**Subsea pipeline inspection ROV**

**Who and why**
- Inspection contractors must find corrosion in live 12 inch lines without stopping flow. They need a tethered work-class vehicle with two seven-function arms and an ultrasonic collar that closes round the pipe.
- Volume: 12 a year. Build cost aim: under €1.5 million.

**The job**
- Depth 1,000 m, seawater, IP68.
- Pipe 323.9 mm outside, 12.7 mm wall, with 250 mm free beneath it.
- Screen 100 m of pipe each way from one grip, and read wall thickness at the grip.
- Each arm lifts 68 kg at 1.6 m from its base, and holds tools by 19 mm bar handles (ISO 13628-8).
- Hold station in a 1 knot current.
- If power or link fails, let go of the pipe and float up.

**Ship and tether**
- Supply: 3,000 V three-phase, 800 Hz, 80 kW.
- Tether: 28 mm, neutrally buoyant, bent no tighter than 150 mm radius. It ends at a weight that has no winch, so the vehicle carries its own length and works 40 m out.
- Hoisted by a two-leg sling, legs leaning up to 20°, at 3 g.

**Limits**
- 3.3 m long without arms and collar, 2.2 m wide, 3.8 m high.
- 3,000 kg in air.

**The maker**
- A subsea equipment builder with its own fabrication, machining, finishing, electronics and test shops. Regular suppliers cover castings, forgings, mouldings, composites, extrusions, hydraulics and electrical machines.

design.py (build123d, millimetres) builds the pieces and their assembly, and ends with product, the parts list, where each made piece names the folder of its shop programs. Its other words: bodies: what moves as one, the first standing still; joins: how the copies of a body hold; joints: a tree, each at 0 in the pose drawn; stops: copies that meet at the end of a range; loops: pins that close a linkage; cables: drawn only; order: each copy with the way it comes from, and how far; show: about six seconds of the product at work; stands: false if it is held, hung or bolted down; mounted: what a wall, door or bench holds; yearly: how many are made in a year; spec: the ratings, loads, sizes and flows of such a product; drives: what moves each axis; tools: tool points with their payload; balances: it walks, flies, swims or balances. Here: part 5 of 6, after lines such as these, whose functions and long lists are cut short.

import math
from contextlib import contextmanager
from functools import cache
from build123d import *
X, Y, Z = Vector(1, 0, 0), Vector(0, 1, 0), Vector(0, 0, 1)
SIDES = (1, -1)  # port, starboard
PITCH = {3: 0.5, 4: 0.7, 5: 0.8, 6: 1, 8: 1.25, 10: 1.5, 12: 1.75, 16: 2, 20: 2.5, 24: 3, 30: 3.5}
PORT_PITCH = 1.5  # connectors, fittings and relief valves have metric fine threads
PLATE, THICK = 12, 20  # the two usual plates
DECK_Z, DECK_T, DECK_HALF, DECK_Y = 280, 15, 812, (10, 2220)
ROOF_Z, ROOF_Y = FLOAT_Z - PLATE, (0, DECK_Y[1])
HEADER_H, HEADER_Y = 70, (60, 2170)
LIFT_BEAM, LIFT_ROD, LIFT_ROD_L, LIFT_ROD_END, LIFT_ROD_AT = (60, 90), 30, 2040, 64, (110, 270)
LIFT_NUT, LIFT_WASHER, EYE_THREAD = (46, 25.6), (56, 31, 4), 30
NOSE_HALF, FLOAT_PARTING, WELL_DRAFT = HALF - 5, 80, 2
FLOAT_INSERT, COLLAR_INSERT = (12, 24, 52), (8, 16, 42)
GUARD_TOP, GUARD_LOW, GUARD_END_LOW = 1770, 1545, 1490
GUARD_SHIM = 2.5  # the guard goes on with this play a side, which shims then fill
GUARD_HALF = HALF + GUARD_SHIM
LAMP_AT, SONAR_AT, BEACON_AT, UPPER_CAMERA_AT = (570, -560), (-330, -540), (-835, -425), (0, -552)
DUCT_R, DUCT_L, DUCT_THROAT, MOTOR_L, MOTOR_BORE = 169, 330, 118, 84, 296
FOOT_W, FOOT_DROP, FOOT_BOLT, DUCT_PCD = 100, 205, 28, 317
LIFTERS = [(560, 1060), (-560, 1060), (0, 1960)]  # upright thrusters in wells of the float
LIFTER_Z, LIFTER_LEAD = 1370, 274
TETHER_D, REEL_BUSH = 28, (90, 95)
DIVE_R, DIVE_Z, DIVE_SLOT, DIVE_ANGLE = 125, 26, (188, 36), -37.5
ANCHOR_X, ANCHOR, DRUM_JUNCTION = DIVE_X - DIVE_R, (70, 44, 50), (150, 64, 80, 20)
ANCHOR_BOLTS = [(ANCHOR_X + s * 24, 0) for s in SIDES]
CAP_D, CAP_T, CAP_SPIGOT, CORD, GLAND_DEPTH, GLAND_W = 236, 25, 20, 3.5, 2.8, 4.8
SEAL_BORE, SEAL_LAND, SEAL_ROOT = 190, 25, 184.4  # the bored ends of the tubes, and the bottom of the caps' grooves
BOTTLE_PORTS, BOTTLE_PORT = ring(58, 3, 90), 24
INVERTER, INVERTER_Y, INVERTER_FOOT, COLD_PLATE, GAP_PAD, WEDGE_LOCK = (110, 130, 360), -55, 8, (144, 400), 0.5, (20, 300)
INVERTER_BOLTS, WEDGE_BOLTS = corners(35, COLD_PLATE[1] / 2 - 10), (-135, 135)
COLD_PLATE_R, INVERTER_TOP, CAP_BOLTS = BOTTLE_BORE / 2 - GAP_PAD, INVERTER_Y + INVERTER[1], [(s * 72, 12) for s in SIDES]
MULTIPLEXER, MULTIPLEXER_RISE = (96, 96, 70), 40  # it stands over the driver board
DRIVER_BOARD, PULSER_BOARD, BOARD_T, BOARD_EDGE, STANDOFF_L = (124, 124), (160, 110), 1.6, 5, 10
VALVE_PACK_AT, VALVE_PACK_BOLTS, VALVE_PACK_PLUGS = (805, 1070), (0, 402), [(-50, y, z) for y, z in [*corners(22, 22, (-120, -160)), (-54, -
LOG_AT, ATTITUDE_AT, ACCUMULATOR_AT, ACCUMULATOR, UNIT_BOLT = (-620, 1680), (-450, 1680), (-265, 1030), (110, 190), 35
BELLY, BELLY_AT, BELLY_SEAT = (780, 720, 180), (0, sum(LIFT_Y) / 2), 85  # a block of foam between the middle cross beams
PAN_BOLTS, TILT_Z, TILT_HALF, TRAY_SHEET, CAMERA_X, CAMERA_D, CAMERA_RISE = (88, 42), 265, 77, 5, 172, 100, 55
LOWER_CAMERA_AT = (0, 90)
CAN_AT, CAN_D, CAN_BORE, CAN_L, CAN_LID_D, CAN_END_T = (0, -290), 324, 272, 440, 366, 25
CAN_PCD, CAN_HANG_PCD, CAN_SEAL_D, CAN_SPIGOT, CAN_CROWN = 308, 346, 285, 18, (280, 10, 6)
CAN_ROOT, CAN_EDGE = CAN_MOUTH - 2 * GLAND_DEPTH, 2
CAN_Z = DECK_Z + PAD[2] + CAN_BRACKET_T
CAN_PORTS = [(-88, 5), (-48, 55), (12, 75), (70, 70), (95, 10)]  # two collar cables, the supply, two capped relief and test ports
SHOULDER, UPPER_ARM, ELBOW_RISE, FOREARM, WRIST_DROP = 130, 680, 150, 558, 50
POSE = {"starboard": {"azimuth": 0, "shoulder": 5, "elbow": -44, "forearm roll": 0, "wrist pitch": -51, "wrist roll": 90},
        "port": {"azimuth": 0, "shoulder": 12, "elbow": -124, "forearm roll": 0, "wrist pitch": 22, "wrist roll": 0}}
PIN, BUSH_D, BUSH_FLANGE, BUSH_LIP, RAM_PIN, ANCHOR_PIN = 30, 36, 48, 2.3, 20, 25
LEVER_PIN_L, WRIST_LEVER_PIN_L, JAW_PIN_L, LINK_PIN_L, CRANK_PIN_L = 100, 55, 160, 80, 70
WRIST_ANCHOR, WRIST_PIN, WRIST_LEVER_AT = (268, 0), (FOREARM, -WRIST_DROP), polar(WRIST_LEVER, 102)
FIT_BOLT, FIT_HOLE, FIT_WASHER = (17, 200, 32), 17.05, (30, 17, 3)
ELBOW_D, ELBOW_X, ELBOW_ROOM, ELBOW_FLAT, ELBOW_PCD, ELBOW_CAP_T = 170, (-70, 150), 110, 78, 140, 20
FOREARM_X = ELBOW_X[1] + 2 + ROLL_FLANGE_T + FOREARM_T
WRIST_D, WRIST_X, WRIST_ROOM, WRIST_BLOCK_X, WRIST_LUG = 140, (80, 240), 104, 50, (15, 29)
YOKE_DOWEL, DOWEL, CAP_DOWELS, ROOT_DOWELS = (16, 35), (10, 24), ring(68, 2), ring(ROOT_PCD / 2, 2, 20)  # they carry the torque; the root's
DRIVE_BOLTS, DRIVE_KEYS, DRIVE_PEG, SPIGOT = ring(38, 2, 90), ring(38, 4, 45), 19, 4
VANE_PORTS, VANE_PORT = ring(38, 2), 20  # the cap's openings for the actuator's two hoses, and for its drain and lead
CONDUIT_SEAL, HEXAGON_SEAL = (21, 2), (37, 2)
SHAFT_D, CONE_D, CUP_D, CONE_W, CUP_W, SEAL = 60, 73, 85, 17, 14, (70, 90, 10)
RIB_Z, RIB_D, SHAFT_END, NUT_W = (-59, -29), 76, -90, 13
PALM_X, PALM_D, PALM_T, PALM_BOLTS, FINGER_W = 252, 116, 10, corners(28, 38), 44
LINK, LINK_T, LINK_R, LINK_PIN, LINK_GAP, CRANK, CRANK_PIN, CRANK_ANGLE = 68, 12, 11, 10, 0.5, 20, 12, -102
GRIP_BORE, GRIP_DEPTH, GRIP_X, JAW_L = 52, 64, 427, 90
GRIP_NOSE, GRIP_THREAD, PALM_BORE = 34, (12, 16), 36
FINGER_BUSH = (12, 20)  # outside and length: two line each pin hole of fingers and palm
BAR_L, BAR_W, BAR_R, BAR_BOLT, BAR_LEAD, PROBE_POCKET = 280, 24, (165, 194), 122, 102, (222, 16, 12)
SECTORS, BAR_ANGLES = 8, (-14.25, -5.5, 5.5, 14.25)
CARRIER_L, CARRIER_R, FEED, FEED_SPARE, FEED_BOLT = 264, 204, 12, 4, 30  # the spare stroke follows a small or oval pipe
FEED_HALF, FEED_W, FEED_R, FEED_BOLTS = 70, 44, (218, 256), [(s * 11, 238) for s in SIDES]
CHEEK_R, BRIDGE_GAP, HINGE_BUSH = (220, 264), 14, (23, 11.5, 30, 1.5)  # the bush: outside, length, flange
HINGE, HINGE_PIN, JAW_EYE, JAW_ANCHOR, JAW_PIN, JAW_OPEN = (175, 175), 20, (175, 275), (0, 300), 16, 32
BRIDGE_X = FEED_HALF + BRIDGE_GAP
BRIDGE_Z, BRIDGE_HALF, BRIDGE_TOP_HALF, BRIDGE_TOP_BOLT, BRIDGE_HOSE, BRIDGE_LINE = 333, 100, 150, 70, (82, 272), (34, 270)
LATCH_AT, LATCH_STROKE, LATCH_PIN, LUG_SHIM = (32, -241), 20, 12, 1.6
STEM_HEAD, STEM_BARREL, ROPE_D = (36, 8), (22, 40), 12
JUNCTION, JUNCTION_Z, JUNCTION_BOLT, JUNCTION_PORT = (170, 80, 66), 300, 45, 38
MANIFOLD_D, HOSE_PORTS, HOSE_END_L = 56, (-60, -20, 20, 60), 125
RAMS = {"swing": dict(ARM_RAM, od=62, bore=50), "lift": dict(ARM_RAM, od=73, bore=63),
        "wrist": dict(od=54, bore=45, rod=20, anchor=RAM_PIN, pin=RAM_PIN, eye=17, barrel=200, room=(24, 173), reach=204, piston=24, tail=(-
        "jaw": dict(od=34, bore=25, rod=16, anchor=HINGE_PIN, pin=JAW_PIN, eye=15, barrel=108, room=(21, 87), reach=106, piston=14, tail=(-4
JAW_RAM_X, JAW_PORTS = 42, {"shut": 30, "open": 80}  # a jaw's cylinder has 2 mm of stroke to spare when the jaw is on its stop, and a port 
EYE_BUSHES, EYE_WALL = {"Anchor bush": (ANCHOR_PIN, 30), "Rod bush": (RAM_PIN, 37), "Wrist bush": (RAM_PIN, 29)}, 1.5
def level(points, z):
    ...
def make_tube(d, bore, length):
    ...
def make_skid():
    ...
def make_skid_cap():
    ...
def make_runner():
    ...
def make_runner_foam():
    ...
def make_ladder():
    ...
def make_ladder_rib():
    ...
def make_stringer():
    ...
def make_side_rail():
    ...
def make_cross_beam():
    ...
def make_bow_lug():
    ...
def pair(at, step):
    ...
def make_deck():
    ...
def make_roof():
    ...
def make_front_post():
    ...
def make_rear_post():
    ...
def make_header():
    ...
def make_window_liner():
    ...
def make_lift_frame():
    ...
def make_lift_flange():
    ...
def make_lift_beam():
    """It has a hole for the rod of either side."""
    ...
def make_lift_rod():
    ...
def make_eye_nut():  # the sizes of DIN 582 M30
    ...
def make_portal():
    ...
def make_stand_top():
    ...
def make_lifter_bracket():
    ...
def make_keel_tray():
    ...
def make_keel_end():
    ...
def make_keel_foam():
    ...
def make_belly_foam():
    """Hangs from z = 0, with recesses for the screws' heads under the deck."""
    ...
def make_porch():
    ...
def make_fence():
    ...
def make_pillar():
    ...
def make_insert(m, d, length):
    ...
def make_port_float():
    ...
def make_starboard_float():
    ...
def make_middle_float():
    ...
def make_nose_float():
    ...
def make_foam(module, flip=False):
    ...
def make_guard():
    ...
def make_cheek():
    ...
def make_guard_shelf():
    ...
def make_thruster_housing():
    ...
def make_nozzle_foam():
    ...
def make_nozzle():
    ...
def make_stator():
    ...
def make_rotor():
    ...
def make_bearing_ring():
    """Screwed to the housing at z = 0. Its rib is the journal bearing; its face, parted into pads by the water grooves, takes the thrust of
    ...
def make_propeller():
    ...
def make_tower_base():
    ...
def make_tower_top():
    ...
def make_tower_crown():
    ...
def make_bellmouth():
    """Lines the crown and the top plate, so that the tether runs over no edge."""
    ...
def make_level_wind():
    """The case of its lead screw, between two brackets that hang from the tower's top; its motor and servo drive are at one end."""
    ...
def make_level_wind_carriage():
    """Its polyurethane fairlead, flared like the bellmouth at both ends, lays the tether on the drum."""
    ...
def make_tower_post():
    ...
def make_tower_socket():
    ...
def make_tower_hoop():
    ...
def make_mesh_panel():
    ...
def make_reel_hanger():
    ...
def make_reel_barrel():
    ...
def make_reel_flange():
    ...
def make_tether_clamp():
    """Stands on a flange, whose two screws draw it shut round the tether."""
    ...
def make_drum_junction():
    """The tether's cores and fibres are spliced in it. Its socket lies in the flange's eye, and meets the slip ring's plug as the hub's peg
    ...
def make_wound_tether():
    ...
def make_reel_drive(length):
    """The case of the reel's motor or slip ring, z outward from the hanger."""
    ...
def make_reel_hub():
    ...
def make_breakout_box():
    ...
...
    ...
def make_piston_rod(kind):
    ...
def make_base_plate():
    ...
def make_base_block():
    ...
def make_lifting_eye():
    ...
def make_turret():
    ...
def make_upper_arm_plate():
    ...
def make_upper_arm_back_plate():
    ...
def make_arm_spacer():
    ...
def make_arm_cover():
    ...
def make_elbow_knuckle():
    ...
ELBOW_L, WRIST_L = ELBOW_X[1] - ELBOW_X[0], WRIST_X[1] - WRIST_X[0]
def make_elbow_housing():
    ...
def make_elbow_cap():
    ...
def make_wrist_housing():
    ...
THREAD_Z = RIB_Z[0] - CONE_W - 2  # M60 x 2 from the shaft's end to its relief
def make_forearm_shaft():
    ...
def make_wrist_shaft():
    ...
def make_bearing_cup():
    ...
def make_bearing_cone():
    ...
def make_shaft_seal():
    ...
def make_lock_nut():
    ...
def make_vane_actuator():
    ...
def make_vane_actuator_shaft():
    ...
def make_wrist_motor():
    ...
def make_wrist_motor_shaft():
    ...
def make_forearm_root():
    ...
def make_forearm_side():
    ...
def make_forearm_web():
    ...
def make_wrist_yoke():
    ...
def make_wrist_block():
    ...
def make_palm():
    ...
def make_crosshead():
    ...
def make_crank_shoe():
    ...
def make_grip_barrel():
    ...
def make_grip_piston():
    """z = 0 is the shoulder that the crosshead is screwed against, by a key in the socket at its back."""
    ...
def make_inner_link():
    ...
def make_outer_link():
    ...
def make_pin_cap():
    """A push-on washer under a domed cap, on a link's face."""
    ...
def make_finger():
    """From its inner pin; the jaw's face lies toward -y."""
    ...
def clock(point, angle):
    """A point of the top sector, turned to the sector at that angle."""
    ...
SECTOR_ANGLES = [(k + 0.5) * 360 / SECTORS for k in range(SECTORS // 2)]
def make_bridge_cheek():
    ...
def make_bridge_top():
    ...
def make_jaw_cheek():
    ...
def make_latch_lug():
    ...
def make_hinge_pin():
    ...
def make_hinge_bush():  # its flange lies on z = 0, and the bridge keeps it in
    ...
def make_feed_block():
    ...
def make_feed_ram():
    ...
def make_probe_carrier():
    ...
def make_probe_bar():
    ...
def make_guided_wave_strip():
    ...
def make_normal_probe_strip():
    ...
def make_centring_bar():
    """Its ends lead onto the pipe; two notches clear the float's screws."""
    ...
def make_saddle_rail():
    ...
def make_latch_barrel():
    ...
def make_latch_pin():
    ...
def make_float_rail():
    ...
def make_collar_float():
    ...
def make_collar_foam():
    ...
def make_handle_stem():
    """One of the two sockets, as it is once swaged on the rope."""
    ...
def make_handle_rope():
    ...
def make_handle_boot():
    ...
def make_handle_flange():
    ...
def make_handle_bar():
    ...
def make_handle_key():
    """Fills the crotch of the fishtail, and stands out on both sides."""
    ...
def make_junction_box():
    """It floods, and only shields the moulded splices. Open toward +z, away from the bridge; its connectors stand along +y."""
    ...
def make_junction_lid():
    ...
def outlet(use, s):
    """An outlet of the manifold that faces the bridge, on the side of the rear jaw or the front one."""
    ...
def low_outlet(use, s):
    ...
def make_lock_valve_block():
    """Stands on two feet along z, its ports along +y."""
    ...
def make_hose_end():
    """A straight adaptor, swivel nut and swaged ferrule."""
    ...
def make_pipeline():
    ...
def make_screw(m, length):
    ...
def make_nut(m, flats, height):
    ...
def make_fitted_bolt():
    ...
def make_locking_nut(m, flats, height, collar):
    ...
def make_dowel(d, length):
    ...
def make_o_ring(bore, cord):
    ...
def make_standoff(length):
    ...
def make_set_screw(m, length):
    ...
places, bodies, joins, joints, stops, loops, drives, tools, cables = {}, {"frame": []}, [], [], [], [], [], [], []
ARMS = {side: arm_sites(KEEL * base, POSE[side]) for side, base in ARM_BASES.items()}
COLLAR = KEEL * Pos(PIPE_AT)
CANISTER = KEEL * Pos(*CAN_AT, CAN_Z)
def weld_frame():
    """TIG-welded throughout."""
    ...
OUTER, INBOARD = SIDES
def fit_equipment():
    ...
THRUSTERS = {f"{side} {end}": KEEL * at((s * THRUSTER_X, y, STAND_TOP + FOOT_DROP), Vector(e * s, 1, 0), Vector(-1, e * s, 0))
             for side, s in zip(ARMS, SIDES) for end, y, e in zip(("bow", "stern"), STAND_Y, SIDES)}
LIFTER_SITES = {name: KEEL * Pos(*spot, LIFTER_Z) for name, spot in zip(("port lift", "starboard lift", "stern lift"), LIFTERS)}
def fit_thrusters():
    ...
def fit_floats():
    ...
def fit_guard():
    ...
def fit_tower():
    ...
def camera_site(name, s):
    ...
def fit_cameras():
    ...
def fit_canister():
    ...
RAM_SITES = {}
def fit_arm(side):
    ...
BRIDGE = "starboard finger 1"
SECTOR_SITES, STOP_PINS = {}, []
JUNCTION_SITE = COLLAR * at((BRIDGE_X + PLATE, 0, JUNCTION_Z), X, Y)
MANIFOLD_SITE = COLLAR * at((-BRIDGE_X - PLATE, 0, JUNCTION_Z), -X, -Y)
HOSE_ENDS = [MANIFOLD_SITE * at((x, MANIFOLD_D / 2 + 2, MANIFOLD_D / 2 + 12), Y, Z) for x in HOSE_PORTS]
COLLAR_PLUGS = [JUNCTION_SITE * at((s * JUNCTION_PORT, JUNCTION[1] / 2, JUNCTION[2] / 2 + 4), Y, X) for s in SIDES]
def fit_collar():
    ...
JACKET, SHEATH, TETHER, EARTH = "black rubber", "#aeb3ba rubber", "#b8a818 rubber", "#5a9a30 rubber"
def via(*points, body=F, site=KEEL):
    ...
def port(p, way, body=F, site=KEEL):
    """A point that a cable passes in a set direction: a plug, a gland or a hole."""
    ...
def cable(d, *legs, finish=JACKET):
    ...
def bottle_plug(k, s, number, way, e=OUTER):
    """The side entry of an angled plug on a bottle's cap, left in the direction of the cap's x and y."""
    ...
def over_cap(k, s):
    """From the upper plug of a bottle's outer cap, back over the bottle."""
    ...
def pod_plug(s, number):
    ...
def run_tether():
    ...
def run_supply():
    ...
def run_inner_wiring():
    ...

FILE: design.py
def run_thruster_leads():
    foot = lambda name: port((0, -FOOT_DROP - 20, 0), Y, site={**THRUSTERS, **LIFTER_SITES}[name]) + port((0, -MOTOR_BORE / 2, 0), Y, site={**THRUSTERS, **LIFTER_SITES}[name])
    riser = lambda x, y: via((x, y - LIFTER_LEAD + 60, 1000)) + port((x, y - LIFTER_LEAD, ROOF_Z), Z) + port((x, y - LIFTER_LEAD, LIFTER_Z - 56), Z)
    fore, aft = (-1, 0.5, 0), (1, 0.5, 0)
    cable(14, bottle_plug(0, 1, 1, fore), via((790, 650, 500), (690, 470, 590)), foot("port bow"))
    cable(14, bottle_plug(0, 1, 0, Y, INBOARD), via((0, 780, 610), (-400, 720, 600), (-690, 700, 590), (-690, 470, 590)), foot("starboard bow"))
    cable(14, over_cap(0, 1), riser(*LIFTERS[0]), foot("port lift"))
    cable(14, bottle_plug(0, 1, 2, aft), via((790, 1020, 460), (600, 1040, 520), (-200, 1060, 640), (-400, 880, 740)), riser(*LIFTERS[1]), foot("starboard lift"))
    cable(14, bottle_plug(1, 1, 1, fore), via((790, 1070, 470), (600, 1090, 540), (200, 1150, 740), (60, 1500, 820)), riser(*LIFTERS[2]), foot("stern lift"))
    cable(14, bottle_plug(1, 1, 2, aft), via((830, 1420, 470), (740, 1640, 470), (650, 1890, 560)), foot("port stern"))
    cable(14, over_cap(1, 1), via((690, 1265, 630), (590, 1290, 606), (440, 1340, 606), (330, 1560, 600), (0, 1760, 620), (-480, 1780, 600), (-600, 1900, 600)), foot("starboard stern"))


def run_instrument_leads():
    def forward(s, number, x):
        """From a pod, through a window of the front header, to the underside of the nose."""
        return pod_plug(s, number) + via((s * 400, 930, 860 + x / 8), (x, 640, 1060), (x, 300, 1215)) + port((x, HEADER_Y[0], ROOF_Z - HEADER_H / 2 + 8), -Y) + via((x, -70, 1262))

    for s in SIDES:
        cable(10, forward(s, 3, s * 190), via((s * 420, -330, 1405)), port((s * LAMP_AT[0], LAMP_AT[1] + 20, GUARD_LOW - 40), -Y))
        for name, pod, number in (("upper", 1, 4 if s > 0 else 1), ("lower", -1, 6 if s > 0 else 8)):
            back = port((0, 140, CAMERA_RISE), -Y, f"{name} cameras", camera_site(name, s))
            cable(8, forward(pod, number, 150 + 12 * s) + via((-s * 120, -200, 1240)) if name == "upper" else
                  pod_plug(pod, number) + via((-380, 900, 700), (-100 + s * 20, 620, 640), (-60 + s * 20, 400, 690), (60 if s > 0 else -150, 320, 740)), back)
    cable(8, forward(1, 0, 130), via((60, -330, 1405)), port((0, UPPER_CAMERA_AT[1] + 55, GUARD_LOW - 50), -Y))
    cable(8, forward(-1, 4, -165), via((-260, -330, 1405)), port((SONAR_AT[0], SONAR_AT[1] + 42, GUARD_LOW - 50), -Y))
    cable(8, forward(-1, 1, -140), via((-560, -240, 1345), (-790, -310, 1390), (-865, -320, 1560)), port((BEACON_AT[0], BEACON_AT[1] + 38, GUARD_LOW + 80), -Y))
    cable(8, pod_plug(-1, 7), via((-380, 880, 660), (-200, 600, 480), (-60, 300, 400)), port((0, LOWER_CAMERA_AT[1] + 55, CAN_Z + 50), -Y))
    x, y = CAN_PORTS[2]
    cable(16, pod_plug(-1, 9), via((-420, 900, 660), (-330, 690, 620), (-240, 480, 450), (-130, 120, 420), (-60, -80, 520)), port((x, y, CAN_END_T + CAN_CROWN[1] + 72), -Z, site=CANISTER))
    cable(8, pod_plug(-1, 10), via((-420, 1040, 680), (-380, 1300, 640), (-420, 1560, 620)), port((*ATTITUDE_AT, DECK_Z + 200), -Z))
    cable(8, pod_plug(-1, 5), via((-680, 1050, 760), (-700, 1300, 660), (-660, 1560, 480)), port((*LOG_AT, DECK_Z - DECK_T + 38), -Z))


def run_arm_hoses(side, s):
    base, turret, upper, elbow, fore, wrist, hand = ARMS[side].values()
    U, E, R, W = (f"{side} {link}" for link in ("upper arm", "elbow", "forearm", "wrist"))

    def trunk(k, y):
        return (port((s * (VALVE_PACK_AT[0] - 30 + 20 * k), 720, ROOF_Z - 235), -Z) + via((s * (700 + 18 * k), 640, 760)) + via((-470, y, 220 + 12 * k), site=base))

    def lock_valve(name, kind, p, way):
        c = RAMS[kind]
        return port((c["barrel"] * p[0], c["od"] / 6 * p[1], c["od"] / 2 + 3), way, f"{side} {name} barrel", RAM_SITES[f"{side} {name}"])

    cable(12, trunk(0, 100), via((-360, 155, 110), site=base), lock_valve("azimuth", "swing", (0.5, 1), -Y))
    cable(12, trunk(1, -20), via((-200, -60, 135), (0, -45, 135), site=base), via((30, 105, 44), (72, 46, 44), (115, 2, 45), (200, 0, 45), body=U, site=upper),
          lock_valve("shoulder", "lift", (0.5, -1), (-0.7, 1, 0)))
    cable(12, trunk(2, -35), via((-200, -40, 155), (0, -25, 160), site=base), via((120, 92, 28), (225, 77, 42), (305, 87, 44), body=U, site=upper), lock_valve("elbow", "lift", (0.25, 1), (1, -0.5, 0)))
    cap = ELBOW_X[0] - ELBOW_CAP_T
    fork = via((cap - 90, ELBOW_RISE + 5 + POSE[side]["elbow"] / 3, 0), body=E, site=elbow)
    cable(24, trunk(3, -55), via((-200, -18, 180), (0, 5, 190), site=base), via((130, 125, -10), (345, 126, 0), (520, 152, 0), body=U, site=upper), fork,
          port((cap, ELBOW_RISE, 0), X, E, elbow), port((FOREARM_X, 0, 0), X, R, fore), finish=SHEATH)
    for z, _ in VANE_PORTS:
        cable(12, fork, *(port((x, ELBOW_RISE, z), X, E, elbow) for x in (cap, ELBOW_X[0] + SPIGOT)), finish=SHEATH)
    cable(13, port((FOREARM_X, 0, 0), X, R, fore), via((WRIST_ANCHOR[0], 32, 20), body=R, site=fore), lock_valve("wrist pitch", "wrist", (0.3, 1), (1, -0.5, 0)))
    cable(18, port((FOREARM_X, 0, 0), X, R, fore), via((WRIST_ANCHOR[0], -33, -22), (420, -36, -27), (500, -32, -20), body=R, site=fore), via((0, 29, -3), body=W, site=wrist),
          port((WRIST_BLOCK_X, WRIST_DROP - 4, 0), X, W, wrist), port((WRIST_X[0] + SPIGOT + 10, WRIST_DROP - 4, 0), X, W, wrist))
    cable(12, *(port((x, 2.9, 0), X, f"{side} hand", hand) for x in (WRIST_X[1] + SHAFT_END - 20, PALM_X - GRIP_DEPTH)))  # from the motor's feed-through to the grip cylinder


def run_collar_lines():
    for k, (plug, (x, y)) in enumerate(zip(reversed(COLLAR_PLUGS), CAN_PORTS)):
        cable(44, port((x, y, CAN_END_T + CAN_CROWN[1] + 72), Z, site=CANISTER), via((-200 - 10 * k, -540 + 70 * k, 640 + 10 * k)),
              via((-400 - 10 * k, -1000 + 80 * k, 270)), port((0, 0, 66), -Z, BRIDGE, plug))
    for k, end in enumerate(HOSE_ENDS):
        cable(22, bottle_plug(k // 2, -1, 2 - k % 2, ((-1) ** k * 0.5, 1, 0)), via((-985, 600 + 60 * k, 690 + 28 * k), (-985, 0, 650 + 28 * k), (-920, -540 - 20 * k, 360 + 22 * k), (-840, -1080 - 28 * k, -110 + 18 * k)),
              port((0, 0, HOSE_END_L), -Z, BRIDGE, end))
    for s, jaw in zip(SIDES, ("rear jaw", "front jaw")):
        round_bore = lambda x, r, angles: [stop for a in angles for stop in via((x, *clock((0, r), s * a)), body=jaw if a > 45 else BRIDGE, site=COLLAR)]
        cable(12, port((s * 40, -JUNCTION[1] / 2, JUNCTION[2] - 20), (s * 0.6, -1, 0), BRIDGE, JUNCTION_SITE), round_bore(BAR_BOLT + 6, 236, range(24, 175, 30)))
        cable(12, port(low_outlet("probes", s), -Y, BRIDGE, MANIFOLD_SITE), round_bore(-BAR_BOLT, 242, (28, 48, SECTOR_ANGLES[1], 90, SECTOR_ANGLES[2], 135, SECTOR_ANGLES[3])))
        cheek = lambda y, z: port((-BRIDGE_X - PLATE / 2, s * y, z), X, BRIDGE, COLLAR)
        tap = lambda use: port(outlet(use, s), -Z, BRIDGE, MANIFOLD_SITE)
        for use, hole in (("shut", BRIDGE_LINE), ("open", (BRIDGE_HOSE[0] - 5, BRIDGE_HOSE[1]))):
            cable(6, tap(use), cheek(*hole), port((JAW_PORTS[use], -12, -s * 12), (0, 0.7, s), f"{jaw} barrel", RAM_SITES[jaw]))
        cable(6, tap("probes"), cheek(BRIDGE_HOSE[0] + 5, BRIDGE_HOSE[1]), port((-40, 0, FEED_R[1]), -Z, BRIDGE, SECTOR_SITES[1 + (s < 0)][1]))
        if s > 0:
            latches = round_bore(-BAR_BOLT - 16, 242, range(24, 175, 24))
            cable(6, port(low_outlet("latches", s), -Y, BRIDGE, MANIFOLD_SITE), latches)
            for x in (-38, 38):
                cable(6, latches[-1:], via((-85, *clock((0, 282), 171)), body=jaw, site=COLLAR), port((x, LATCH_AT[0], LATCH_AT[1] - 17), Z, jaw, COLLAR))
    for number, (body, sector) in SECTOR_SITES.items():
        if body != BRIDGE:
            cable(6, via((-BAR_BOLT, 0, 242), (-FEED_HALF - PLATE / 2, 0, 274), body=body, site=sector), port((-40, 0, FEED_R[1]), (1, 0, -1), body, sector))
        for lean in BAR_ANGLES:
            seat = sector * Rot(-lean, 0, 0)
            cable(5, via((BAR_BOLT + 6, 0, 236), body=body, site=seat), port((BAR_LEAD, 0, CARRIER_R + 6), -Z, f"probes {number}", seat), port((BAR_LEAD, 0, BAR_R[0] + PROBE_POCKET[2]), -Z, f"probes {number}", seat))


def run_cables():
    run_tether()
    run_supply()
    run_inner_wiring()
    run_thruster_leads()
    run_instrument_leads()
    for side, s in zip(ARMS, SIDES):
        run_arm_hoses(side, s)
    run_collar_lines()


weld_frame()
fit_equipment()
fit_thrusters()
fit_floats()
fit_guard()
fit_tower()
fit_canister()
fit_cameras()
fit_arm("port")
fit_arm("starboard")
fit_collar()
run_cables()


# ---- What each piece is
ALLOY, SHEET, INOX, STEEL = "aluminium 6061-T6", "aluminium 5052-H32", "stainless steel 316", "mild steel S235"
NITRONIC = "stainless steel Nitronic 50"  # high-strength bar, which yields at 725 MPa
GREY, SILVER, BLACK, YELLOW, RED = "#8d96a3 paint", "#c4c9d0 paint", "#16181d paint", "#d8c818 paint", "#b5392f plastic"
MADE = {
    (ALLOY, GREY): ["Deck", "Cross beam", "Bow lug", "Stringer", "Ladder", "Ladder rib", "Skid", "Skid cap", "Runner", "Portal", "Stand top", "Front post", "Rear post", "Side rail", "Porch", "Lift frame",
                    "Lift flange", "Lift beam", "Header", "Roof", "Lifter bracket", "Pillar", "Bottle foot", "Canister bracket", "Pod tube", "Pod base"],
    (SHEET, GREY): ["Keel tray", "Keel end", "Guard", "Guard shelf", "Cheek"],
    (ALLOY, "aluminium"): ["Bottle tube", "Bottle cap", "Pod lid", "Base plate", "Base block", "Lifting eye", "Turret", "Upper arm plate", "Upper arm back plate", "Arm spacer", "Elbow knuckle", "Elbow housing",
                           "Elbow cap", "Forearm root", "Forearm side", "Forearm web", "Wrist yoke", "Wrist block", "Wrist housing", "Palm", "Bridge cheek", "Bridge top", "Jaw cheek",
                           "Latch lug", "Float rail", "Saddle rail", "Probe carrier", "Junction box", "Junction lid", "Cold plate"],
    (SHEET, "aluminium"): ["Arm cover", "Camera tray", "Board rack"],
    (ALLOY, BLACK): ["Thruster housing", "Canister tube", "Canister lid", "Canister base", "Tower base", "Tower top", "Tower crown", "Reel hanger", "Reel barrel", "Reel flange"],
    (INOX, "stainless steel"): ["Fence", "Azimuth pin", "Hinge pin", "Forearm shaft", "Wrist shaft",
                                "Crosshead", "Inner link", "Outer link", "Finger"],
    (NITRONIC, "stainless steel"): ["Pivot pin", "Anchor pin", "Forearm pin"],
    (INOX, "#dba640 paint"): ["Handle stem", "Handle bar", "Handle flange", "Handle key"],
    (SHEET, BLACK): ["Tower hoop", "Mesh panel"],
    (ALLOY, YELLOW): ["Tower post", "Tower socket"],
    ("HDPE", "#cfd27c plastic"): ["Port float", "Starboard float", "Middle float", "Nose float"],
    ("HDPE", "#dfb45a plastic"): ["Collar float"],
    ("PA6-GF30", "#1c1e24 plastic"): ["Nozzle"],
    ("PA12", "#7d838c plastic"): ["Propeller"],
    ("phenolic laminate", "black plastic"): ["Bearing ring", "Pivot bush", "Long bush", "Azimuth bush"],
    ("phosphor bronze", "bronze"): ["Crank shoe"],
    ("acetal (POM)", "#c4c9d0 plastic"): ["Centring bar"],
    ("phenolic laminate", SILVER): ["Probe bar"],
    ("FR4", "green"): ["Driver board", "Pulser board"],
}
pieces = {name: {"folder": name.lower().replace(" ", "_"), "material": material, "finish": finish} for (material, finish), names in MADE.items() for name in names}


def thread(m, start, way, length, male=False, pitch=None):
    return {"male": male, "d": m, "pitch": pitch or PITCH[m], "from": list(Vector(start)), "to": list(Vector(start) + way * length)}


def threads(m, points, way, length, pitch=None):
    return [thread(m, p, way, length, pitch=pitch) for p in points]


def stud(m, length, way=-Z):
    """The fine male thread of what screws into a port."""
    return [thread(m, (0, 0, 0), way, length, True, PORT_PITCH)]


def buy(names, sold_as, kg=None, material=ALLOY, finish=SILVER, **more):
    for k, name in enumerate(names.split(", ")):
        weight = kg[k] if isinstance(kg, tuple) else kg
        pieces[name] = {"bought": sold_as, "material": material, "finish": finish, **({"grams": round(weight * 1000)} if weight else {}), **(more if k == 0 else {})}


FOAM = "syntactic foam resin 0.38 g/cm3 for 1000 m, poured"
for name, kg in (("Port", 158), ("Starboard", 158), ("Middle", 120), ("Nose", 118.5), ("Keel", 26.5), ("Runner", 4.26), ("Collar", 4.7), ("Nozzle", 1.08)):
    buy(f"{name} foam", FOAM, kg, "resin", "white plastic")
buy("Belly foam", "syntactic foam block 0.38 g/cm3 for 1000 m, {} x {} x {}".format(*BELLY), 38, "resin", GREY)
for name, (m, d, length) in (("Float insert", FLOAT_INSERT), ("Collar insert", COLLAR_INSERT)):
    buy(name, f"ribbed potting insert M{m}, {d} x {length}", None, INOX, "stainless steel", threads=[thread(m, (0, 0, 0), Z, length - 8)])
buy("Lift rod", f"threaded rod DIN 976 M{LIFT_ROD} x {LIFT_ROD_L}, A4-70", 9.5, INOX, "stainless steel", threads=[thread(LIFT_ROD, (0, 0, 0), Z, LIFT_ROD_L, True)])
buy("Eye nut", f"high-strength eye nut M{LIFT_ROD}, grade 8, zinc flake, 12000 kg in line and 4500 kg at any angle", 1.6, "alloy steel 42CrMo4", "zinc steel",
    threads=[thread(LIFT_ROD, (0, 0, 0), Z, EYE_THREAD + 1)])
buy("Nut M30", "hexagon nut M30, A4-70", 0.23, INOX, "stainless steel", threads=[thread(LIFT_ROD, (0, 0, 0), Z, LIFT_NUT[1])])
buy("Washer M30", "plain washer 31 x 56 x 4, A4", 0.05, INOX, "stainless steel")
buy("Fitted bolt", f"fitted hexagon bolt DIN 609 M16 x {FIT_BOLT[1]}, shank {FIT_BOLT[0]} k6, A4-80", 0.38, INOX, "stainless steel", threads=[thread(16, (0, 0, -FIT_BOLT[1]), Z, FIT_BOLT[2], True)])
buy("Stator, Rotor", "frameless ring motor 600 V 11 kW 1750 rpm, potted in an earthed can, with Hall sensors", (5.4, 4.5), INOX, "blackened steel")
buy("Pump unit", "oil-filled permanent-magnet motor 600 V 18 kW with its drive, piston pump and relief valve, 207 bar 45 l/min", 72, ALLOY, "#2a2d35 paint")
buy("Transformer", "oil-filled transformer and rectifier 3000 V 800 Hz to 600 V DC 37.5 kW and 26 V DC 1.5 kW, fused, with insulation monitor and trip", 66, ALLOY, "#2a2d35 paint")
buy("Reservoir", "compensated oil reservoir 35 l with 5 micron filter", 48, ALLOY, "#6d7480 paint")
buy("Valve pack", "eight-station proportional valve pack 24 V 207 bar with port reliefs, compensators and a junction for the supply and RS485 bus of six sensors", 26, ALLOY, GREY,
    threads=threads(12, VALVE_PACK_PLUGS, X, 18, PORT_PITCH))
buy("Inverter", "four-channel thruster inverter 600 V 80 A, RS485, cooled through its base, with thermal trip", 9, threads=threads(5, [(0, INVERTER_TOP, z) for z in WEDGE_BOLTS], -Y, 12))
buy("Gap pad", f"self-adhesive thermal gap pad {GAP_PAD} mm, 3 W/mK, with a slip film", 0.09, "rubber", "grey rubber")
buy("Wedge lock", f"wedge-lock clamp {WEDGE_LOCK[0]} x {WEDGE_LOCK[1]}, five segments, 5 kN", 0.3, ALLOY, BLACK)
buy("Tool valve block", "oil-immersed two-station solenoid valve block 24 V, RS485, sprung to release, with a reducing valve from 207 to 70 bar, sequence valve, pressure sensor "
    "and the 15 l of oil that fill its bottle", 22)
buy("Compensator", "rolling-diaphragm oil compensator 1.5 l, 0.3 bar, with level gauge and fill valve", 3.5, "acetal (POM)", "#2a2d35 plastic")
buy("Accumulator", "gas accumulator 0.75 l, 207 bar, with check valve", 4.5, INOX, "stainless steel", threads=threads(8, level(pair((0, 0), (UNIT_BOLT, 0)), 0), Z, 18))
buy("Multiplexer", "fibre multiplexer 24 V 8 W with two video inputs, Ethernet, eight serial ports and fused, switched outputs", 0.6, ALLOY, BLACK)
buy("Relief valve", f"housing relief valve M12 x {PORT_PITCH}, opens outward at 0.7 bar", 0.04, INOX, "stainless steel", threads=stud(12, 14))
buy("Attitude unit", "depth and attitude sensor 24 V 6 W", 4, threads=threads(8, level(pair((0, 0), (UNIT_BOLT, 0)), 0), Z, 18))
buy("Doppler log", "Doppler velocity log 24 V 8 W, beams at 30 degrees", 4, threads=[*threads(8, level(pair((0, 0), (UNIT_BOLT, 0)), 0), Z, 18), thread(12, (0, 0, 0), Z, 18, pitch=PORT_PITCH)])
buy("Sonar", "scanning sonar 24 V 10 W", 1.6, ALLOY, GREY, threads=threads(8, level(pair((0, 0), (UNIT_BOLT - 10, 0)), 0), Z, 18))
buy("Beacon", "acoustic beacon with strobe 24 V 3 W", 2.2, threads=threads(8, level(pair((0, 0), (20, 0)), 0), Z, 18))
buy("Lamp", "subsea LED flood lamp 24 V 100 W", 2.8, ALLOY, GREY, threads=threads(8, level(pair((0, 0), (UNIT_BOLT - 10, 0)), 0), Z, 18))
buy("Camera", "subsea colour camera 24 V 6 W", 3, threads=threads(6, [(0, y, 0) for y in (-16, 16)], Z, 14))
buy("Tilt shaft, Pan head, Pan base", "oil-filled pan and tilt actuator 24 V 40 Nm, worm drives with encoders", (1.5, 8, 4),
    threads=[thread(6, (s * TILT_HALF, y, TILT_Z), -s * X, 14) for s in SIDES for y in (-13, 13)])
buy("Anode", "zinc anode 1.8 kg", 1.8, "zinc", "zinc")
buy("Trim weight", "lead trim weight 14 kg", 14, "lead", "#4a4d52 paint")
buy("Window liner", "rubber edge liner for a slot 90 x 22", 0.012, "rubber EPDM", "black rubber")
buy("Bellmouth", "polyurethane bellmouth for 28 mm cable", 5.6, "TPU", "black plastic")
buy("Reel motor, Reel motor hub", "orbital hydraulic motor 125 cm3 with brake", (9, 1.3), STEEL, BLACK)
buy("Slip ring, Slip ring hub", "oil-filled slip ring 3000 V 20 A with fibre joint, blind-mate plug and RS485 multi-turn encoder", (5.3, 1.3), STEEL, BLACK)
buy("Level wind, Level wind carriage", "oil-filled linear actuator 24 V 60 W 1500 N, motor with encoder and built-in reversing RS485 servo drive, self-locking lead screw, with level-wind fairlead",
    (7.5, 3), ALLOY, BLACK)
buy("Tether clamp", f"slit cable clamp for {TETHER_D} mm, ribbed, 3 kN", 0.3, ALLOY, BLACK, threads=threads(8, level(ANCHOR_BOLTS, DIVE_Z + 1), Z, ANCHOR[2] - DIVE_Z - 1))
buy("Drum junction", "oil-filled splice box 3000 V with cable gland, fibre tray and blind-mate socket", 1.3, ALLOY, BLACK, threads=threads(8, ANCHOR_BOLTS, Z, 18))
buy("Reel bush", f"polymer bush {REEL_BUSH[0]} x {REEL_BUSH[1]} x {PLATE}", 0.012, "acetal (POM)", "black plastic")
buy("Wound tether", "neutrally buoyant tether cable 28 mm, 3000 V, earth and fibres, 50 m, with a moulded termination at its outer end", 31, "rubber", "#d8c818 rubber")
buy("Breakout box", "oil-filled tether terminal box 3000 V with fibre splices", 28, ALLOY, YELLOW)
buy("Converter", "isolated DC converter 26 V to 12 V, 30 W, with leak sensor", 0.5, ALLOY, BLACK)
for name, m, ways, finish, kg in (("Bottle connector", BOTTLE_PORT, "600 V, 1 x 100 A or 4 x 30 A and 5 signals", "black rubber", 0.25), ("Pod connector", 12, "8 x 5 A, 2 x 20 A, coaxial or fibre", "#3c55a8 plastic", 0.05),
                                  ("Canister connector", 20, "24 contacts", RED, 0.3), ("Collar connector", 20, "24 contacts", RED, 0.35)):
    buy(name, f"wet-mate bulkhead {name.lower()} M{m} x {PORT_PITCH}, {ways}, with keyed plug and locking sleeve", kg, INOX, finish, threads=stud(m, 1.2 * m))
buy("Capped port", f"housing relief valve and test port M20 x {PORT_PITCH}, with cap", 0.15, INOX, RED, threads=stud(20, 24))
buy("Bulkhead fitting", f"hydraulic bulkhead elbow M{BOTTLE_PORT} x {PORT_PITCH}, 207 bar, with O-ring and guard", 0.25, INOX, "black rubber", threads=stud(BOTTLE_PORT, 1.2 * BOTTLE_PORT))
for kind, kg in (("swing", (3.2, 1.7)), ("lift", (3.9, 2)), ("wrist", (1.7, 0.8)), ("jaw", (0.6, 0.6))):
    c = RAMS[kind]
    size = f"{c['bore']}/{c['rod']} x {c['room'][1] - c['room'][0] - c['piston']}"
    buy(f"{kind.title()} cylinder, {kind.title()} piston rod", f"subsea hydraulic cylinder {size}, 207 bar" + ", with lock valve and RS485 position transducer" * (kind != "jaw"), kg, INOX)
buy("Grip piston, Grip cylinder", "cartridge hydraulic cylinder 46/16 x 20, 207 bar, with lock valve", (0.3, 0.4), INOX, threads=[thread(GRIP_THREAD[0], (0, 0, 0), Z, GRIP_THREAD[1], True)])
buy("Latch cylinder, Latch pin", "threaded-nose hydraulic cylinder 25/12 x 20, spring return", (0.3, 0.1), INOX, threads=stud(20, PLATE - 1, Z))

buy("Feed cylinder, Feed ram", f"guided block hydraulic cylinder, 1000 N at 70 bar, {FEED + FEED_SPARE} mm stroke, spring return", (0.5, 0.2),
    threads=[thread(8, (s * FEED_HALF, y, z), -s * X, 21) for s in SIDES for y, z in FEED_BOLTS])
pieces["Feed ram"]["threads"] = threads(6, level(pair((0, 0), (FEED_BOLT, 0)), CARRIER_R), Z, 16)
for name, sold_as, length, kg in (("Vane actuator", "hollow vane actuator, 280 degrees, 1150 Nm at 207 bar, with hexagon socket, lock valve and RS485 resolver", ELBOW_L, 3.6),
                                  ("Wrist motor", "hollow piston motor 205 Nm at 207 bar, with lock valve, oil feed-through and RS485 resolver", WRIST_L, 2)):
    buy(f"{name}, {name} shaft", sold_as, (kg, 0.6), INOX, threads=threads(8, level(DRIVE_BOLTS, SPIGOT - length), Z, 20))
buy("Bearing cup, Bearing cone", "taper roller bearing 32912, 60 x 85 x 17", (0.11, 0.18), "bearing steel 100Cr6", "steel")
buy("Lock nut", "self-locking shaft nut M60 x 2 with two locking screws", 0.2, STEEL, "steel", threads=[thread(SHAFT_D, (0, 0, 0), Z, NUT_W, pitch=2)])
buy("Shaft seal", "rotary shaft seal 70 x 90 x 10, NBR", 0.04, "rubber NBR", "black rubber")
buy("Hinge bush", "flanged polymer bush 20 x 23 x 11.5", 0.003, "acetal (POM)", "black plastic")
for name, (bore, wall, length) in {**{name: (bore, EYE_WALL, length) for name, (bore, length) in EYE_BUSHES.items()}, "Finger bush": (LINK_PIN, (FINGER_BUSH[0] - LINK_PIN) / 2, FINGER_BUSH[1])}.items():
    buy(name, f"filament-wound composite bush {bore} x {bore + 2 * wall:g} x {length}, PTFE-lined, for sea water, 140 MPa", None, "phenolic laminate", "black plastic")
buy("Pin cap", f"capped push-on retaining washer for a {LINK_PIN} mm pin", 0.002, INOX, "stainless steel")
buy("Shim pack", f"laminated shim 13 x 24 x {GUARD_HALF - NOSE_HALF:g}", 0.02, INOX, "stainless steel")
buy("Spacer sleeve", f"spacer sleeve 8.4 x 18 x {BRIDGE_GAP}", 0.02, INOX, "stainless steel")
buy("Guided wave strip", "potted strip of four sprung shear transducers, 20 to 100 kHz, with their multiplexer", 0.1, "resin", "#3a3f48 paint")
buy("Normal probe strip", "potted strip of four sprung shear transducers and six normal-beam probes, 5 MHz, with their multiplexers", 0.1, "resin", "#3a3f48 paint")
buy("Lock valve block", "manifold with four galleries and nine outlets, two pilot-operated check valves and a manual release", 1.7,
    threads=threads(12, [(x, MANIFOLD_D / 2 + 2, MANIFOLD_D / 2 + 12) for x in HOSE_PORTS], -Y, 15, PORT_PITCH))
buy("Hose end", f"1/4 inch swaged hose end 7/16-20 with M12 x {PORT_PITCH} adaptor", 0.2, INOX, "stainless steel", threads=stud(12, 12))
buy("Handle rope", f"wire rope {ROPE_D} mm, 7 x 19", 0.065, INOX, "stainless steel")
buy("Handle boot", "self-amalgamating rubber tape, wound to 42 x 105", 0.11, "rubber", "black rubber")
for name, length in (("Standoff", STANDOFF_L), ("Long standoff", MULTIPLEXER_RISE)):
    buy(name, f"hexagon standoff M3 x {length}, male-female", length / 5000, "brass C360", "brass", threads=[thread(3, (0, 0, 0), -Z, 6, True), thread(3, (0, 0, length), -Z, 7)])
buy("Pipeline", "line pipe 323.9 x 12.7", None, STEEL, "steel", prop=True)
DOWELS = {"Link pin": (LINK_PIN, LINK_PIN_L), "Crank pin": (CRANK_PIN, CRANK_PIN_L), "Lever pin": (RAM_PIN, LEVER_PIN_L), "Wrist lever pin": (RAM_PIN, WRIST_LEVER_PIN_L),
          "Jaw pin": (JAW_PIN, JAW_PIN_L), "Dowel": DOWEL, "Yoke dowel": YOKE_DOWEL}
for name, sold_as in (("Set screw", "ISO4026 M10x20"), ("Nut M16", "ISO7040 M16"), *((f"Washer M{m}", f"ISO7089 M{m}") for m in (8, 12, 16)),
                      *((name, f"ISO2338 {d}x{length}") for name, (d, length) in DOWELS.items()),
                      *((name, "ISO4762 " + name.split()[1]) for name in places if name.startswith("Screw"))):
    buy(name, sold_as, None, INOX, "stainless steel")
pieces["Lever pin"].update(bought=f"parallel pin {RAM_PIN} m6 x {LEVER_PIN_L}, high-strength Nitronic 50", material=NITRONIC)
O_RING_SEATS = {"Bottle": SEAL_ROOT, "Elbow": ELBOW_ROOM - 2 * GLAND_DEPTH, "Wrist": WRIST_ROOM - 2 * GLAND_DEPTH, "Canister": CAN_SEAL_D - CORD, "Canister bore": CAN_ROOT}
O_RINGS = {**{name: (int(seat), CORD) for name, seat in O_RING_SEATS.items()}, "Conduit": CONDUIT_SEAL, "Hexagon": HEXAGON_SEAL}
for name, (bore, cord) in O_RINGS.items():
    buy(f"{name} O-ring", f"ORING {bore:g}x{cord}", None, "rubber NBR", "black rubber")
for name in ("Forearm shaft", "Wrist shaft"):
    pieces[name]["threads"] = [thread(SHAFT_D, (0, 0, SHAFT_END), Z, THREAD_Z - SHAFT_END, True, 2)]


def copies(piece, shape):
    return [location * shape for location in places[piece]]


if __name__ == "__main__":
    assembly = Compound(children=[
        *copies("Deck", make_deck()),  # Deck
        *copies("Cross beam", make_cross_beam()),  # Cross beam
        *copies("Bow lug", make_bow_lug()),  # Bow lug
        *copies("Keel tray", make_keel_tray()),  # Keel tray
        *copies("Keel end", make_keel_end()),  # Keel end
        *copies("Stringer", make_stringer()),  # Stringer
        *copies("Ladder", make_ladder()),  # Ladder
        *copies("Skid", make_skid()),  # Skid
        *copies("Skid cap", make_skid_cap()),  # Skid cap
        *copies("Runner", make_runner()),  # Runner
        *copies("Ladder rib", make_ladder_rib()),  # Ladder rib
        *copies("Portal", make_portal()),  # Portal
        *copies("Stand top", make_stand_top()),  # Stand top
        *copies("Front post", make_front_post()),  # Front post
        *copies("Rear post", make_rear_post()),  # Rear post
        *copies("Side rail", make_side_rail()),  # Side rail
        *copies("Porch", make_porch()),  # Porch
        *copies("Lift frame", make_lift_frame()),  # Lift frame
        *copies("Lift flange", make_lift_flange()),  # Lift flange
        *copies("Lift beam", make_lift_beam()),  # Lift beam
        *copies("Header", make_header()),  # Header
        *copies("Roof", make_roof()),  # Roof
        *copies("Lifter bracket", make_lifter_bracket()),  # Lifter bracket
        *copies("Keel foam", make_keel_foam()),  # Keel foam
        *copies("Runner foam", make_runner_foam()),  # Runner foam
        *copies("Belly foam", make_belly_foam()),  # Belly foam
        *copies("Window liner", make_window_liner()),  # Window liner
        *copies("Pump unit", make_pump_unit()),  # Pump unit
        *copies("Transformer", make_transformer()),  # Transformer
        *copies("Reservoir", make_reservoir()),  # Reservoir
        *copies("Compensator", make_compensator()),  # Compensator
        *copies("Attitude unit", make_instrument(110, 200, UNIT_BOLT)),  # Attitude unit
        *copies("Accumulator", make_instrument(*ACCUMULATOR, UNIT_BOLT)),  # Accumulator
        *copies("Doppler log", make_doppler_log()),  # Doppler log
        *copies("Anode", make_anode()),  # Anode
        *copies("Pod connector", make_connector(12, 8, 24, 30)),  # Pod connector
        *copies("Trim weight", make_trim_weight()),  # Trim weight
        *copies("Washer M8", make_tube(16, 8.4, LUG_SHIM)),  # Washer M8
        *copies("Bottle tube", make_bottle_tube()),  # Bottle tube
        *copies("Bottle foot", make_bottle_foot()),  # Bottle foot
        *copies("Set screw", make_set_screw(10, 20)),  # Set screw
        *copies("Bottle cap", make_bottle_cap()),  # Bottle cap
        *copies("Bottle O-ring", make_o_ring(*O_RINGS["Bottle"])),  # Bottle O-ring
        *copies("Inverter", make_inverter()),  # Inverter
        *copies("Cold plate", make_cold_plate()),  # Cold plate
        *copies("Gap pad", make_gap_pad()),  # Gap pad
        *copies("Wedge lock", make_wedge_lock()),  # Wedge lock
        *copies("Bottle connector", make_connector(BOTTLE_PORT, 6, 56, 26)),  # Bottle connector
        *copies("Relief valve", make_relief_valve()),  # Relief valve
        *copies("Bulkhead fitting", make_connector(BOTTLE_PORT, 6, 56, 26)),  # Bulkhead fitting
        *copies("Tool valve block", make_tool_valve_block()),  # Tool valve block
        *copies("Pod tube", make_pod_tube()),  # Pod tube
        *copies("Pod base", make_pod_base()),  # Pod base
        *copies("Standoff", make_standoff(STANDOFF_L)),  # Standoff
        *copies("Driver board", make_driver_board()),  # Driver board
        *copies("Long standoff", make_standoff(MULTIPLEXER_RISE)),  # Long standoff
        *copies("Multiplexer", make_multiplexer()),  # Multiplexer
        *copies("Pod lid", make_pod_lid()),  # Pod lid
        *copies("Valve pack", make_valve_pack()),  # Valve pack
        *copies("Fence", make_fence()),  # Fence
        *copies("Thruster housing", make_thruster_housing()),  # Thruster housing
        *copies("Stator", make_stator()),  # Stator
        *copies("Rotor", make_rotor()),  # Rotor
        *copies("Propeller", make_propeller()),  # Propeller
        *copies("Bearing ring", make_bearing_ring()),  # Bearing ring
        *copies("Nozzle", make_nozzle()),  # Nozzle
        *copies("Nozzle foam", make_nozzle_foam()),  # Nozzle foam
        *copies("Pillar", make_pillar()),  # Pillar
        *copies("Middle float", make_middle_float()),  # Middle float
        *copies("Float insert", make_insert(*FLOAT_INSERT)),  # Float insert
        *copies("Middle foam", make_foam("middle")),  # Middle foam
        *copies("Port float", make_port_float()),  # Port float
        *copies("Port foam", make_foam("port")),  # Port foam
        *copies("Starboard float", make_starboard_float()),  # Starboard float
        *copies("Starboard foam", make_foam("port", flip=True)),  # Starboard foam
        *copies("Nose float", make_nose_float()),  # Nose float
        *copies("Nose foam", make_foam("nose")),  # Nose foam
        *copies("Guard", make_guard()),  # Guard
        *copies("Guard shelf", make_guard_shelf()),  # Guard shelf
        *copies("Cheek", make_cheek()),  # Cheek
        *copies("Washer M12", make_tube(24, 13, GUARD_SHIM)),  # Washer M12
        *copies("Shim pack", make_tube(24, 13, GUARD_HALF - NOSE_HALF)),  # Shim pack
        *copies("Lamp", make_lamp()),  # Lamp
        *copies("Sonar", make_instrument(84, 130, UNIT_BOLT - 10)),  # Sonar
        *copies("Beacon", make_instrument(76, 335, 20)),  # Beacon
        *copies("Tower base", make_tower_base()),  # Tower base
        *copies("Tower socket", make_tower_socket()),  # Tower socket
        *copies("Tower hoop", make_tower_hoop()),  # Tower hoop
        *copies("Tower post", make_tower_post()),  # Tower post
        *copies("Mesh panel", make_mesh_panel()),  # Mesh panel
        *copies("Tower top", make_tower_top()),  # Tower top
        *copies("Tower crown", make_tower_crown()),  # Tower crown
        *copies("Reel hanger", make_reel_hanger()),  # Reel hanger
        *copies("Reel bush", make_tube(REEL_BUSH[1] + 0.08, REEL_BUSH[0], PLATE)),  # Reel bush
        *copies("Level wind", make_level_wind()),  # Level wind
        *copies("Level wind carriage", make_level_wind_carriage()),  # Level wind carriage
        *copies("Bellmouth", make_bellmouth()),  # Bellmouth
        *copies("Breakout box", make_breakout_box()),  # Breakout box
        *copies("Reel barrel", make_reel_barrel()),  # Reel barrel
        *copies("Reel flange", make_reel_flange()),  # Reel flange
        *copies("Tether clamp", make_tether_clamp()),  # Tether clamp
        *copies("Drum junction", make_drum_junction()),  # Drum junction
        *copies("Wound tether", make_wound_tether()),  # Wound tether
        *copies("Slip ring", make_reel_drive(80)),  # Slip ring
        *copies("Slip ring hub", make_reel_hub()),  # Slip ring hub
        *copies("Reel motor", make_reel_drive(120)),  # Reel motor
        *copies("Reel motor hub", make_reel_hub()),  # Reel motor hub
        *copies("Lift rod", make_lift_rod()),  # Lift rod
        *copies("Nut M30", make_nut(LIFT_ROD, *LIFT_NUT)),  # Nut M30
        *copies("Washer M30", make_tube(*LIFT_WASHER)),  # Washer M30
        *copies("Eye nut", make_eye_nut()),  # Eye nut
        *copies("Canister bracket", make_canister_bracket()),  # Canister bracket
        *copies("Canister tube", make_canister_tube()),  # Canister tube
        *copies("Canister base", make_canister_base()),  # Canister base
        *copies("Canister O-ring", make_o_ring(*O_RINGS["Canister"])),  # Canister O-ring
        *copies("Canister bore O-ring", make_o_ring(*O_RINGS["Canister bore"])),  # Canister bore O-ring
        *copies("Canister lid", make_canister_lid()),  # Canister lid
        *copies("Canister connector", make_connector(20, 40, 56, 32, 1)),  # Canister connector
        *copies("Capped port", make_capped_port()),  # Capped port
        *copies("Board rack", make_board_rack()),  # Board rack
        *copies("Pulser board", make_pulser_board()),  # Pulser board
        *copies("Converter", make_converter()),  # Converter
        *copies("Pan base", make_pan_base()),  # Pan base
        *copies("Pan head", make_pan_head()),  # Pan head
        *copies("Tilt shaft", make_tilt_shaft()),  # Tilt shaft
        *copies("Camera tray", make_camera_tray()),  # Camera tray
        *copies("Camera", make_camera()),  # Camera
        *copies("Base plate", make_base_plate()),  # Base plate
        *copies("Base block", make_base_block()),  # Base block
        *copies("Turret", make_turret()),  # Turret
        *copies("Pivot bush", make_pivot_bush()),  # Pivot bush
        *copies("Azimuth bush", make_azimuth_bush()),  # Azimuth bush
        *copies("Long bush", make_long_bush()),  # Long bush
        *copies("Swing cylinder", make_barrel("swing")),  # Swing cylinder
        *copies("Swing piston rod", make_piston_rod("swing")),  # Swing piston rod
        *copies("Lever pin", make_dowel(*DOWELS["Lever pin"])),  # Lever pin
        *copies("Lifting eye", make_lifting_eye()),  # Lifting eye
        *copies("Pivot pin", make_pivot_pin()),  # Pivot pin
        *copies("Azimuth pin", make_azimuth_pin()),  # Azimuth pin
        *copies("Anchor pin", make_anchor_pin()),  # Anchor pin
        *copies("Lift cylinder", make_barrel("lift")),  # Lift cylinder
        *copies("Lift piston rod", make_piston_rod("lift")),  # Lift piston rod
        *copies("Anchor bush", make_eye_bush("Anchor bush")),  # Anchor bush
        *copies("Rod bush", make_eye_bush("Rod bush")),  # Rod bush
        *copies("Wrist bush", make_eye_bush("Wrist bush")),  # Wrist bush
        *copies("Upper arm plate", make_upper_arm_plate()),  # Upper arm plate
        *copies("Upper arm back plate", make_upper_arm_back_plate()),  # Upper arm back plate
        *copies("Arm spacer", make_arm_spacer()),  # Arm spacer
        *copies("Elbow housing", make_elbow_housing()),  # Elbow housing
        *copies("Bearing cup", make_bearing_cup()),  # Bearing cup
        *copies("Bearing cone", make_bearing_cone()),  # Bearing cone
        *copies("Shaft seal", make_shaft_seal()),  # Shaft seal
        *copies("Forearm shaft", make_forearm_shaft()),  # Forearm shaft
        *copies("Lock nut", make_lock_nut()),  # Lock nut
        *copies("Dowel", make_dowel(*DOWELS["Dowel"])),  # Dowel
        *copies("Elbow cap", make_elbow_cap()),  # Elbow cap
        *copies("Vane actuator", make_vane_actuator()),  # Vane actuator
        *copies("Vane actuator shaft", make_vane_actuator_shaft()),  # Vane actuator shaft
        *copies("Elbow O-ring", make_o_ring(*O_RINGS["Elbow"])),  # Elbow O-ring
        *copies("Conduit O-ring", make_o_ring(*O_RINGS["Conduit"])),  # Conduit O-ring
        *copies("Hexagon O-ring", make_o_ring(*O_RINGS["Hexagon"])),  # Hexagon O-ring
        *copies("Elbow knuckle", make_elbow_knuckle()),  # Elbow knuckle
        *copies("Arm cover", make_arm_cover()),  # Arm cover
        *copies("Forearm root", make_forearm_root()),  # Forearm root
        *copies("Forearm side", make_forearm_side()),  # Forearm side
        *copies("Forearm web", make_forearm_web()),  # Forearm web
        *copies("Wrist housing", make_wrist_housing()),  # Wrist housing
        *copies("Wrist shaft", make_wrist_shaft()),  # Wrist shaft
        *copies("Wrist block", make_wrist_block()),  # Wrist block
        *copies("Wrist motor", make_wrist_motor()),  # Wrist motor
        *copies("Wrist motor shaft", make_wrist_motor_shaft()),  # Wrist motor shaft
        *copies("Wrist O-ring", make_o_ring(*O_RINGS["Wrist"])),  # Wrist O-ring
        *copies("Yoke dowel", make_dowel(*DOWELS["Yoke dowel"])),  # Yoke dowel
        *copies("Grip cylinder", make_grip_barrel()),  # Grip cylinder
        *copies("Grip piston", make_grip_piston()),  # Grip piston
        *copies("Palm", make_palm()),  # Palm
        *copies("Crosshead", make_crosshead()),  # Crosshead
        *copies("Crank shoe", make_crank_shoe()),  # Crank shoe
        *copies("Finger", make_finger()),  # Finger
        *copies("Finger bush", make_sleeve(LINK_PIN, *FINGER_BUSH)),  # Finger bush
        *copies("Inner link", make_inner_link()),  # Inner link
        *copies("Link pin", make_dowel(*DOWELS["Link pin"])),  # Link pin
        *copies("Crank pin", make_dowel(*DOWELS["Crank pin"])),  # Crank pin
        *copies("Outer link", make_outer_link()),  # Outer link
        *copies("Pin cap", make_pin_cap()),  # Pin cap
        *copies("Wrist cylinder", make_barrel("wrist")),  # Wrist cylinder
        *copies("Wrist piston rod", make_piston_rod("wrist")),  # Wrist piston rod
        *copies("Wrist lever pin", make_dowel(*DOWELS["Wrist lever pin"])),  # Wrist lever pin
        *copies("Forearm pin", make_forearm_pin()),  # Forearm pin
        *copies("Wrist yoke", make_wrist_yoke()),  # Wrist yoke
        *copies("Nut M16", make_locking_nut(16, 24, 14.8, 4.8)),  # Nut M16
        *copies("Washer M16", make_tube(*FIT_WASHER)),  # Washer M16
        *copies("Fitted bolt", make_fitted_bolt()),  # Fitted bolt
        *copies("Feed cylinder", make_feed_block()),  # Feed cylinder
        *copies("Feed ram", make_feed_ram()),  # Feed ram
        *copies("Probe carrier", make_probe_carrier()),  # Probe carrier
        *copies("Probe bar", make_probe_bar()),  # Probe bar
        *copies("Guided wave strip", make_guided_wave_strip()),  # Guided wave strip
        *copies("Spacer sleeve", make_tube(18, 8.4, BRIDGE_GAP)),  # Spacer sleeve
        *copies("Bridge cheek", make_bridge_cheek()),  # Bridge cheek
        *copies("Jaw cheek", make_jaw_cheek()),  # Jaw cheek
        *copies("Hinge bush", make_hinge_bush()),  # Hinge bush
        *copies("Latch cylinder", make_latch_barrel()),  # Latch cylinder
        *copies("Latch pin", make_latch_pin()),  # Latch pin
        *copies("Float rail", make_float_rail()),  # Float rail
        *copies("Saddle rail", make_saddle_rail()),  # Saddle rail
        *copies("Centring bar", make_centring_bar()),  # Centring bar
        *copies("Jaw cylinder", make_barrel("jaw")),  # Jaw cylinder
        *copies("Jaw piston rod", make_piston_rod("jaw")),  # Jaw piston rod
        *copies("Jaw pin", make_dowel(*DOWELS["Jaw pin"])),  # Jaw pin
        *copies("Collar float", make_collar_float()),  # Collar float
        *copies("Collar insert", make_insert(*COLLAR_INSERT)),  # Collar insert
        *copies("Collar foam", make_collar_foam()),  # Collar foam
        *copies("Normal probe strip", make_normal_probe_strip()),  # Normal probe strip
        *copies("Latch lug", make_latch_lug()),  # Latch lug
        *copies("Hinge pin", make_hinge_pin()),  # Hinge pin
        *copies("Bridge top", make_bridge_top()),  # Bridge top
        *copies("Junction box", make_junction_box()),  # Junction box
        *copies("Junction lid", make_junction_lid()),  # Junction lid
        *copies("Collar connector", make_connector(20, 8, 62, 58, 2)),  # Collar connector
        *copies("Lock valve block", make_lock_valve_block()),  # Lock valve block
        *copies("Hose end", make_hose_end()),  # Hose end
        *copies("Handle flange", make_handle_flange()),  # Handle flange
        *copies("Handle stem", make_handle_stem()),  # Handle stem
        *copies("Handle rope", make_handle_rope()),  # Handle rope
        *copies("Handle bar", make_handle_bar()),  # Handle bar
        *copies("Handle key", make_handle_key()),  # Handle key
        *copies("Handle boot", make_handle_boot()),  # Handle boot
        *copies("Pipeline", make_pipeline()),  # Pipeline
        *copies("Screw M3x6", make_screw(3, 6)),  # Screw M3x6
        *copies("Screw M4x8", make_screw(4, 8)),  # Screw M4x8
        *copies("Screw M5x16", make_screw(5, 16)),  # Screw M5x16
        *copies("Screw M6x16", make_screw(6, 16)),  # Screw M6x16
        *copies("Screw M6x20", make_screw(6, 20)),  # Screw M6x20
        *copies("Screw M6x25", make_screw(6, 25)),  # Screw M6x25
        *copies("Screw M6x30", make_screw(6, 30)),  # Screw M6x30
        *copies("Screw M8x12", make_screw(8, 12)),  # Screw M8x12
        *copies("Screw M8x20", make_screw(8, 20)),  # Screw M8x20
        *copies("Screw M8x25", make_screw(8, 25)),  # Screw M8x25
        *copies("Screw M8x30", make_screw(8, 30)),  # Screw M8x30
        *copies("Screw M8x35", make_screw(8, 35)),  # Screw M8x35
        *copies("Screw M8x40", make_screw(8, 40)),  # Screw M8x40
        *copies("Screw M8x45", make_screw(8, 45)),  # Screw M8x45
        *copies("Screw M8x50", make_screw(8, 50)),  # Screw M8x50
        *copies("Screw M8x55", make_screw(8, 55)),  # Screw M8x55
        *copies("Screw M8x80", make_screw(8, 80)),  # Screw M8x80
        *copies("Screw M10x20", make_screw(10, 20)),  # Screw M10x20
        *copies("Screw M10x25", make_screw(10, 25)),  # Screw M10x25
        *copies("Screw M10x30", make_screw(10, 30)),  # Screw M10x30
        *copies("Screw M10x35", make_screw(10, 35)),  # Screw M10x35
        *copies("Screw M10x40", make_screw(10, 40)),  # Screw M10x40
        *copies("Screw M10x65", make_screw(10, 65)),  # Screw M10x65
        *copies("Screw M12x35", make_screw(12, 35)),  # Screw M12x35
        *copies("Screw M12x40", make_screw(12, 40)),  # Screw M12x40
        *copies("Screw M12x50", make_screw(12, 50)),  # Screw M12x50
        *copies("Screw M12x60", make_screw(12, 60)),  # Screw M12x60
        *copies("Screw M12x100", make_screw(12, 100)),  # Screw M12x100
        *copies("Screw M16x45", make_screw(16, 45)),  # Screw M16x45
    ])


def feeds(by):
    return {f"probe feed {n}": by for n in SECTOR_SITES}


def plumb(side, shoulder, elbow):
    """An arm's move that leaves its hand upright."""
    return {f"{side} shoulder": shoulder, f"{side} elbow": elbow, f"{side} wrist pitch": -shoulder - elbow}


def thrust(turns):
    return {f"{name} thruster": 360 * turns for name in (*THRUSTERS, *LIFTER_SITES)}


LIFT = plumb("starboard", 21, 0)
show = [{"move": {**feeds(FEED), "latch 1": -LATCH_STROKE, "latch 2": -LATCH_STROKE, "lower pan": -30, "upper pan": 30, "upper tilt": -20, **thrust(1)}, "seconds": 0.5},
        {"move": {"front jaw": JAW_OPEN, "rear jaw": JAW_OPEN, **thrust(2)}, "seconds": 0.7},
        {"move": {**LIFT, **plumb("port", 20, 30), "port grip": 14, "lower tilt": 15, "tether reel": 180, "level wind": TETHER_D / 2, **thrust(4)}, "seconds": 1.2},
        {"move": {"starboard azimuth": 10, "starboard wrist roll": 10, "port azimuth": -20, "port elbow": 62, "port forearm roll": 45, "port wrist roll": 180, "port grip": 0, **thrust(6)}, "seconds": 1},
        {"move": {"starboard azimuth": 0, "starboard wrist roll": 0, "port azimuth": 0, "port forearm roll": 0, **thrust(7)}, "seconds": 0.7},
        {"move": {**plumb("starboard", 0, 0), **plumb("port", 0, 0), "port wrist roll": 360, "lower tilt": 0, "tether reel": 0, "level wind": 0, **thrust(9)}, "seconds": 1.2},
        {"move": {"front jaw": 0, "rear jaw": 0, **thrust(10)}, "seconds": 0.7},
        {"move": {**feeds(0), "latch 1": 0, "latch 2": 0, "lower pan": 0, "upper pan": 0, "upper tilt": 0, **thrust(11)}, "seconds": 0.5}]

product = {
    "name": "Subsea pipeline inspection ROV",
    "yearly": 12,
    "pieces": pieces,
    "bodies": bodies,
    "joins": joins,
    "joints": joints,
    "stops": stops,
    "loops": loops,
    "drives": drives,
    "tools": tools,
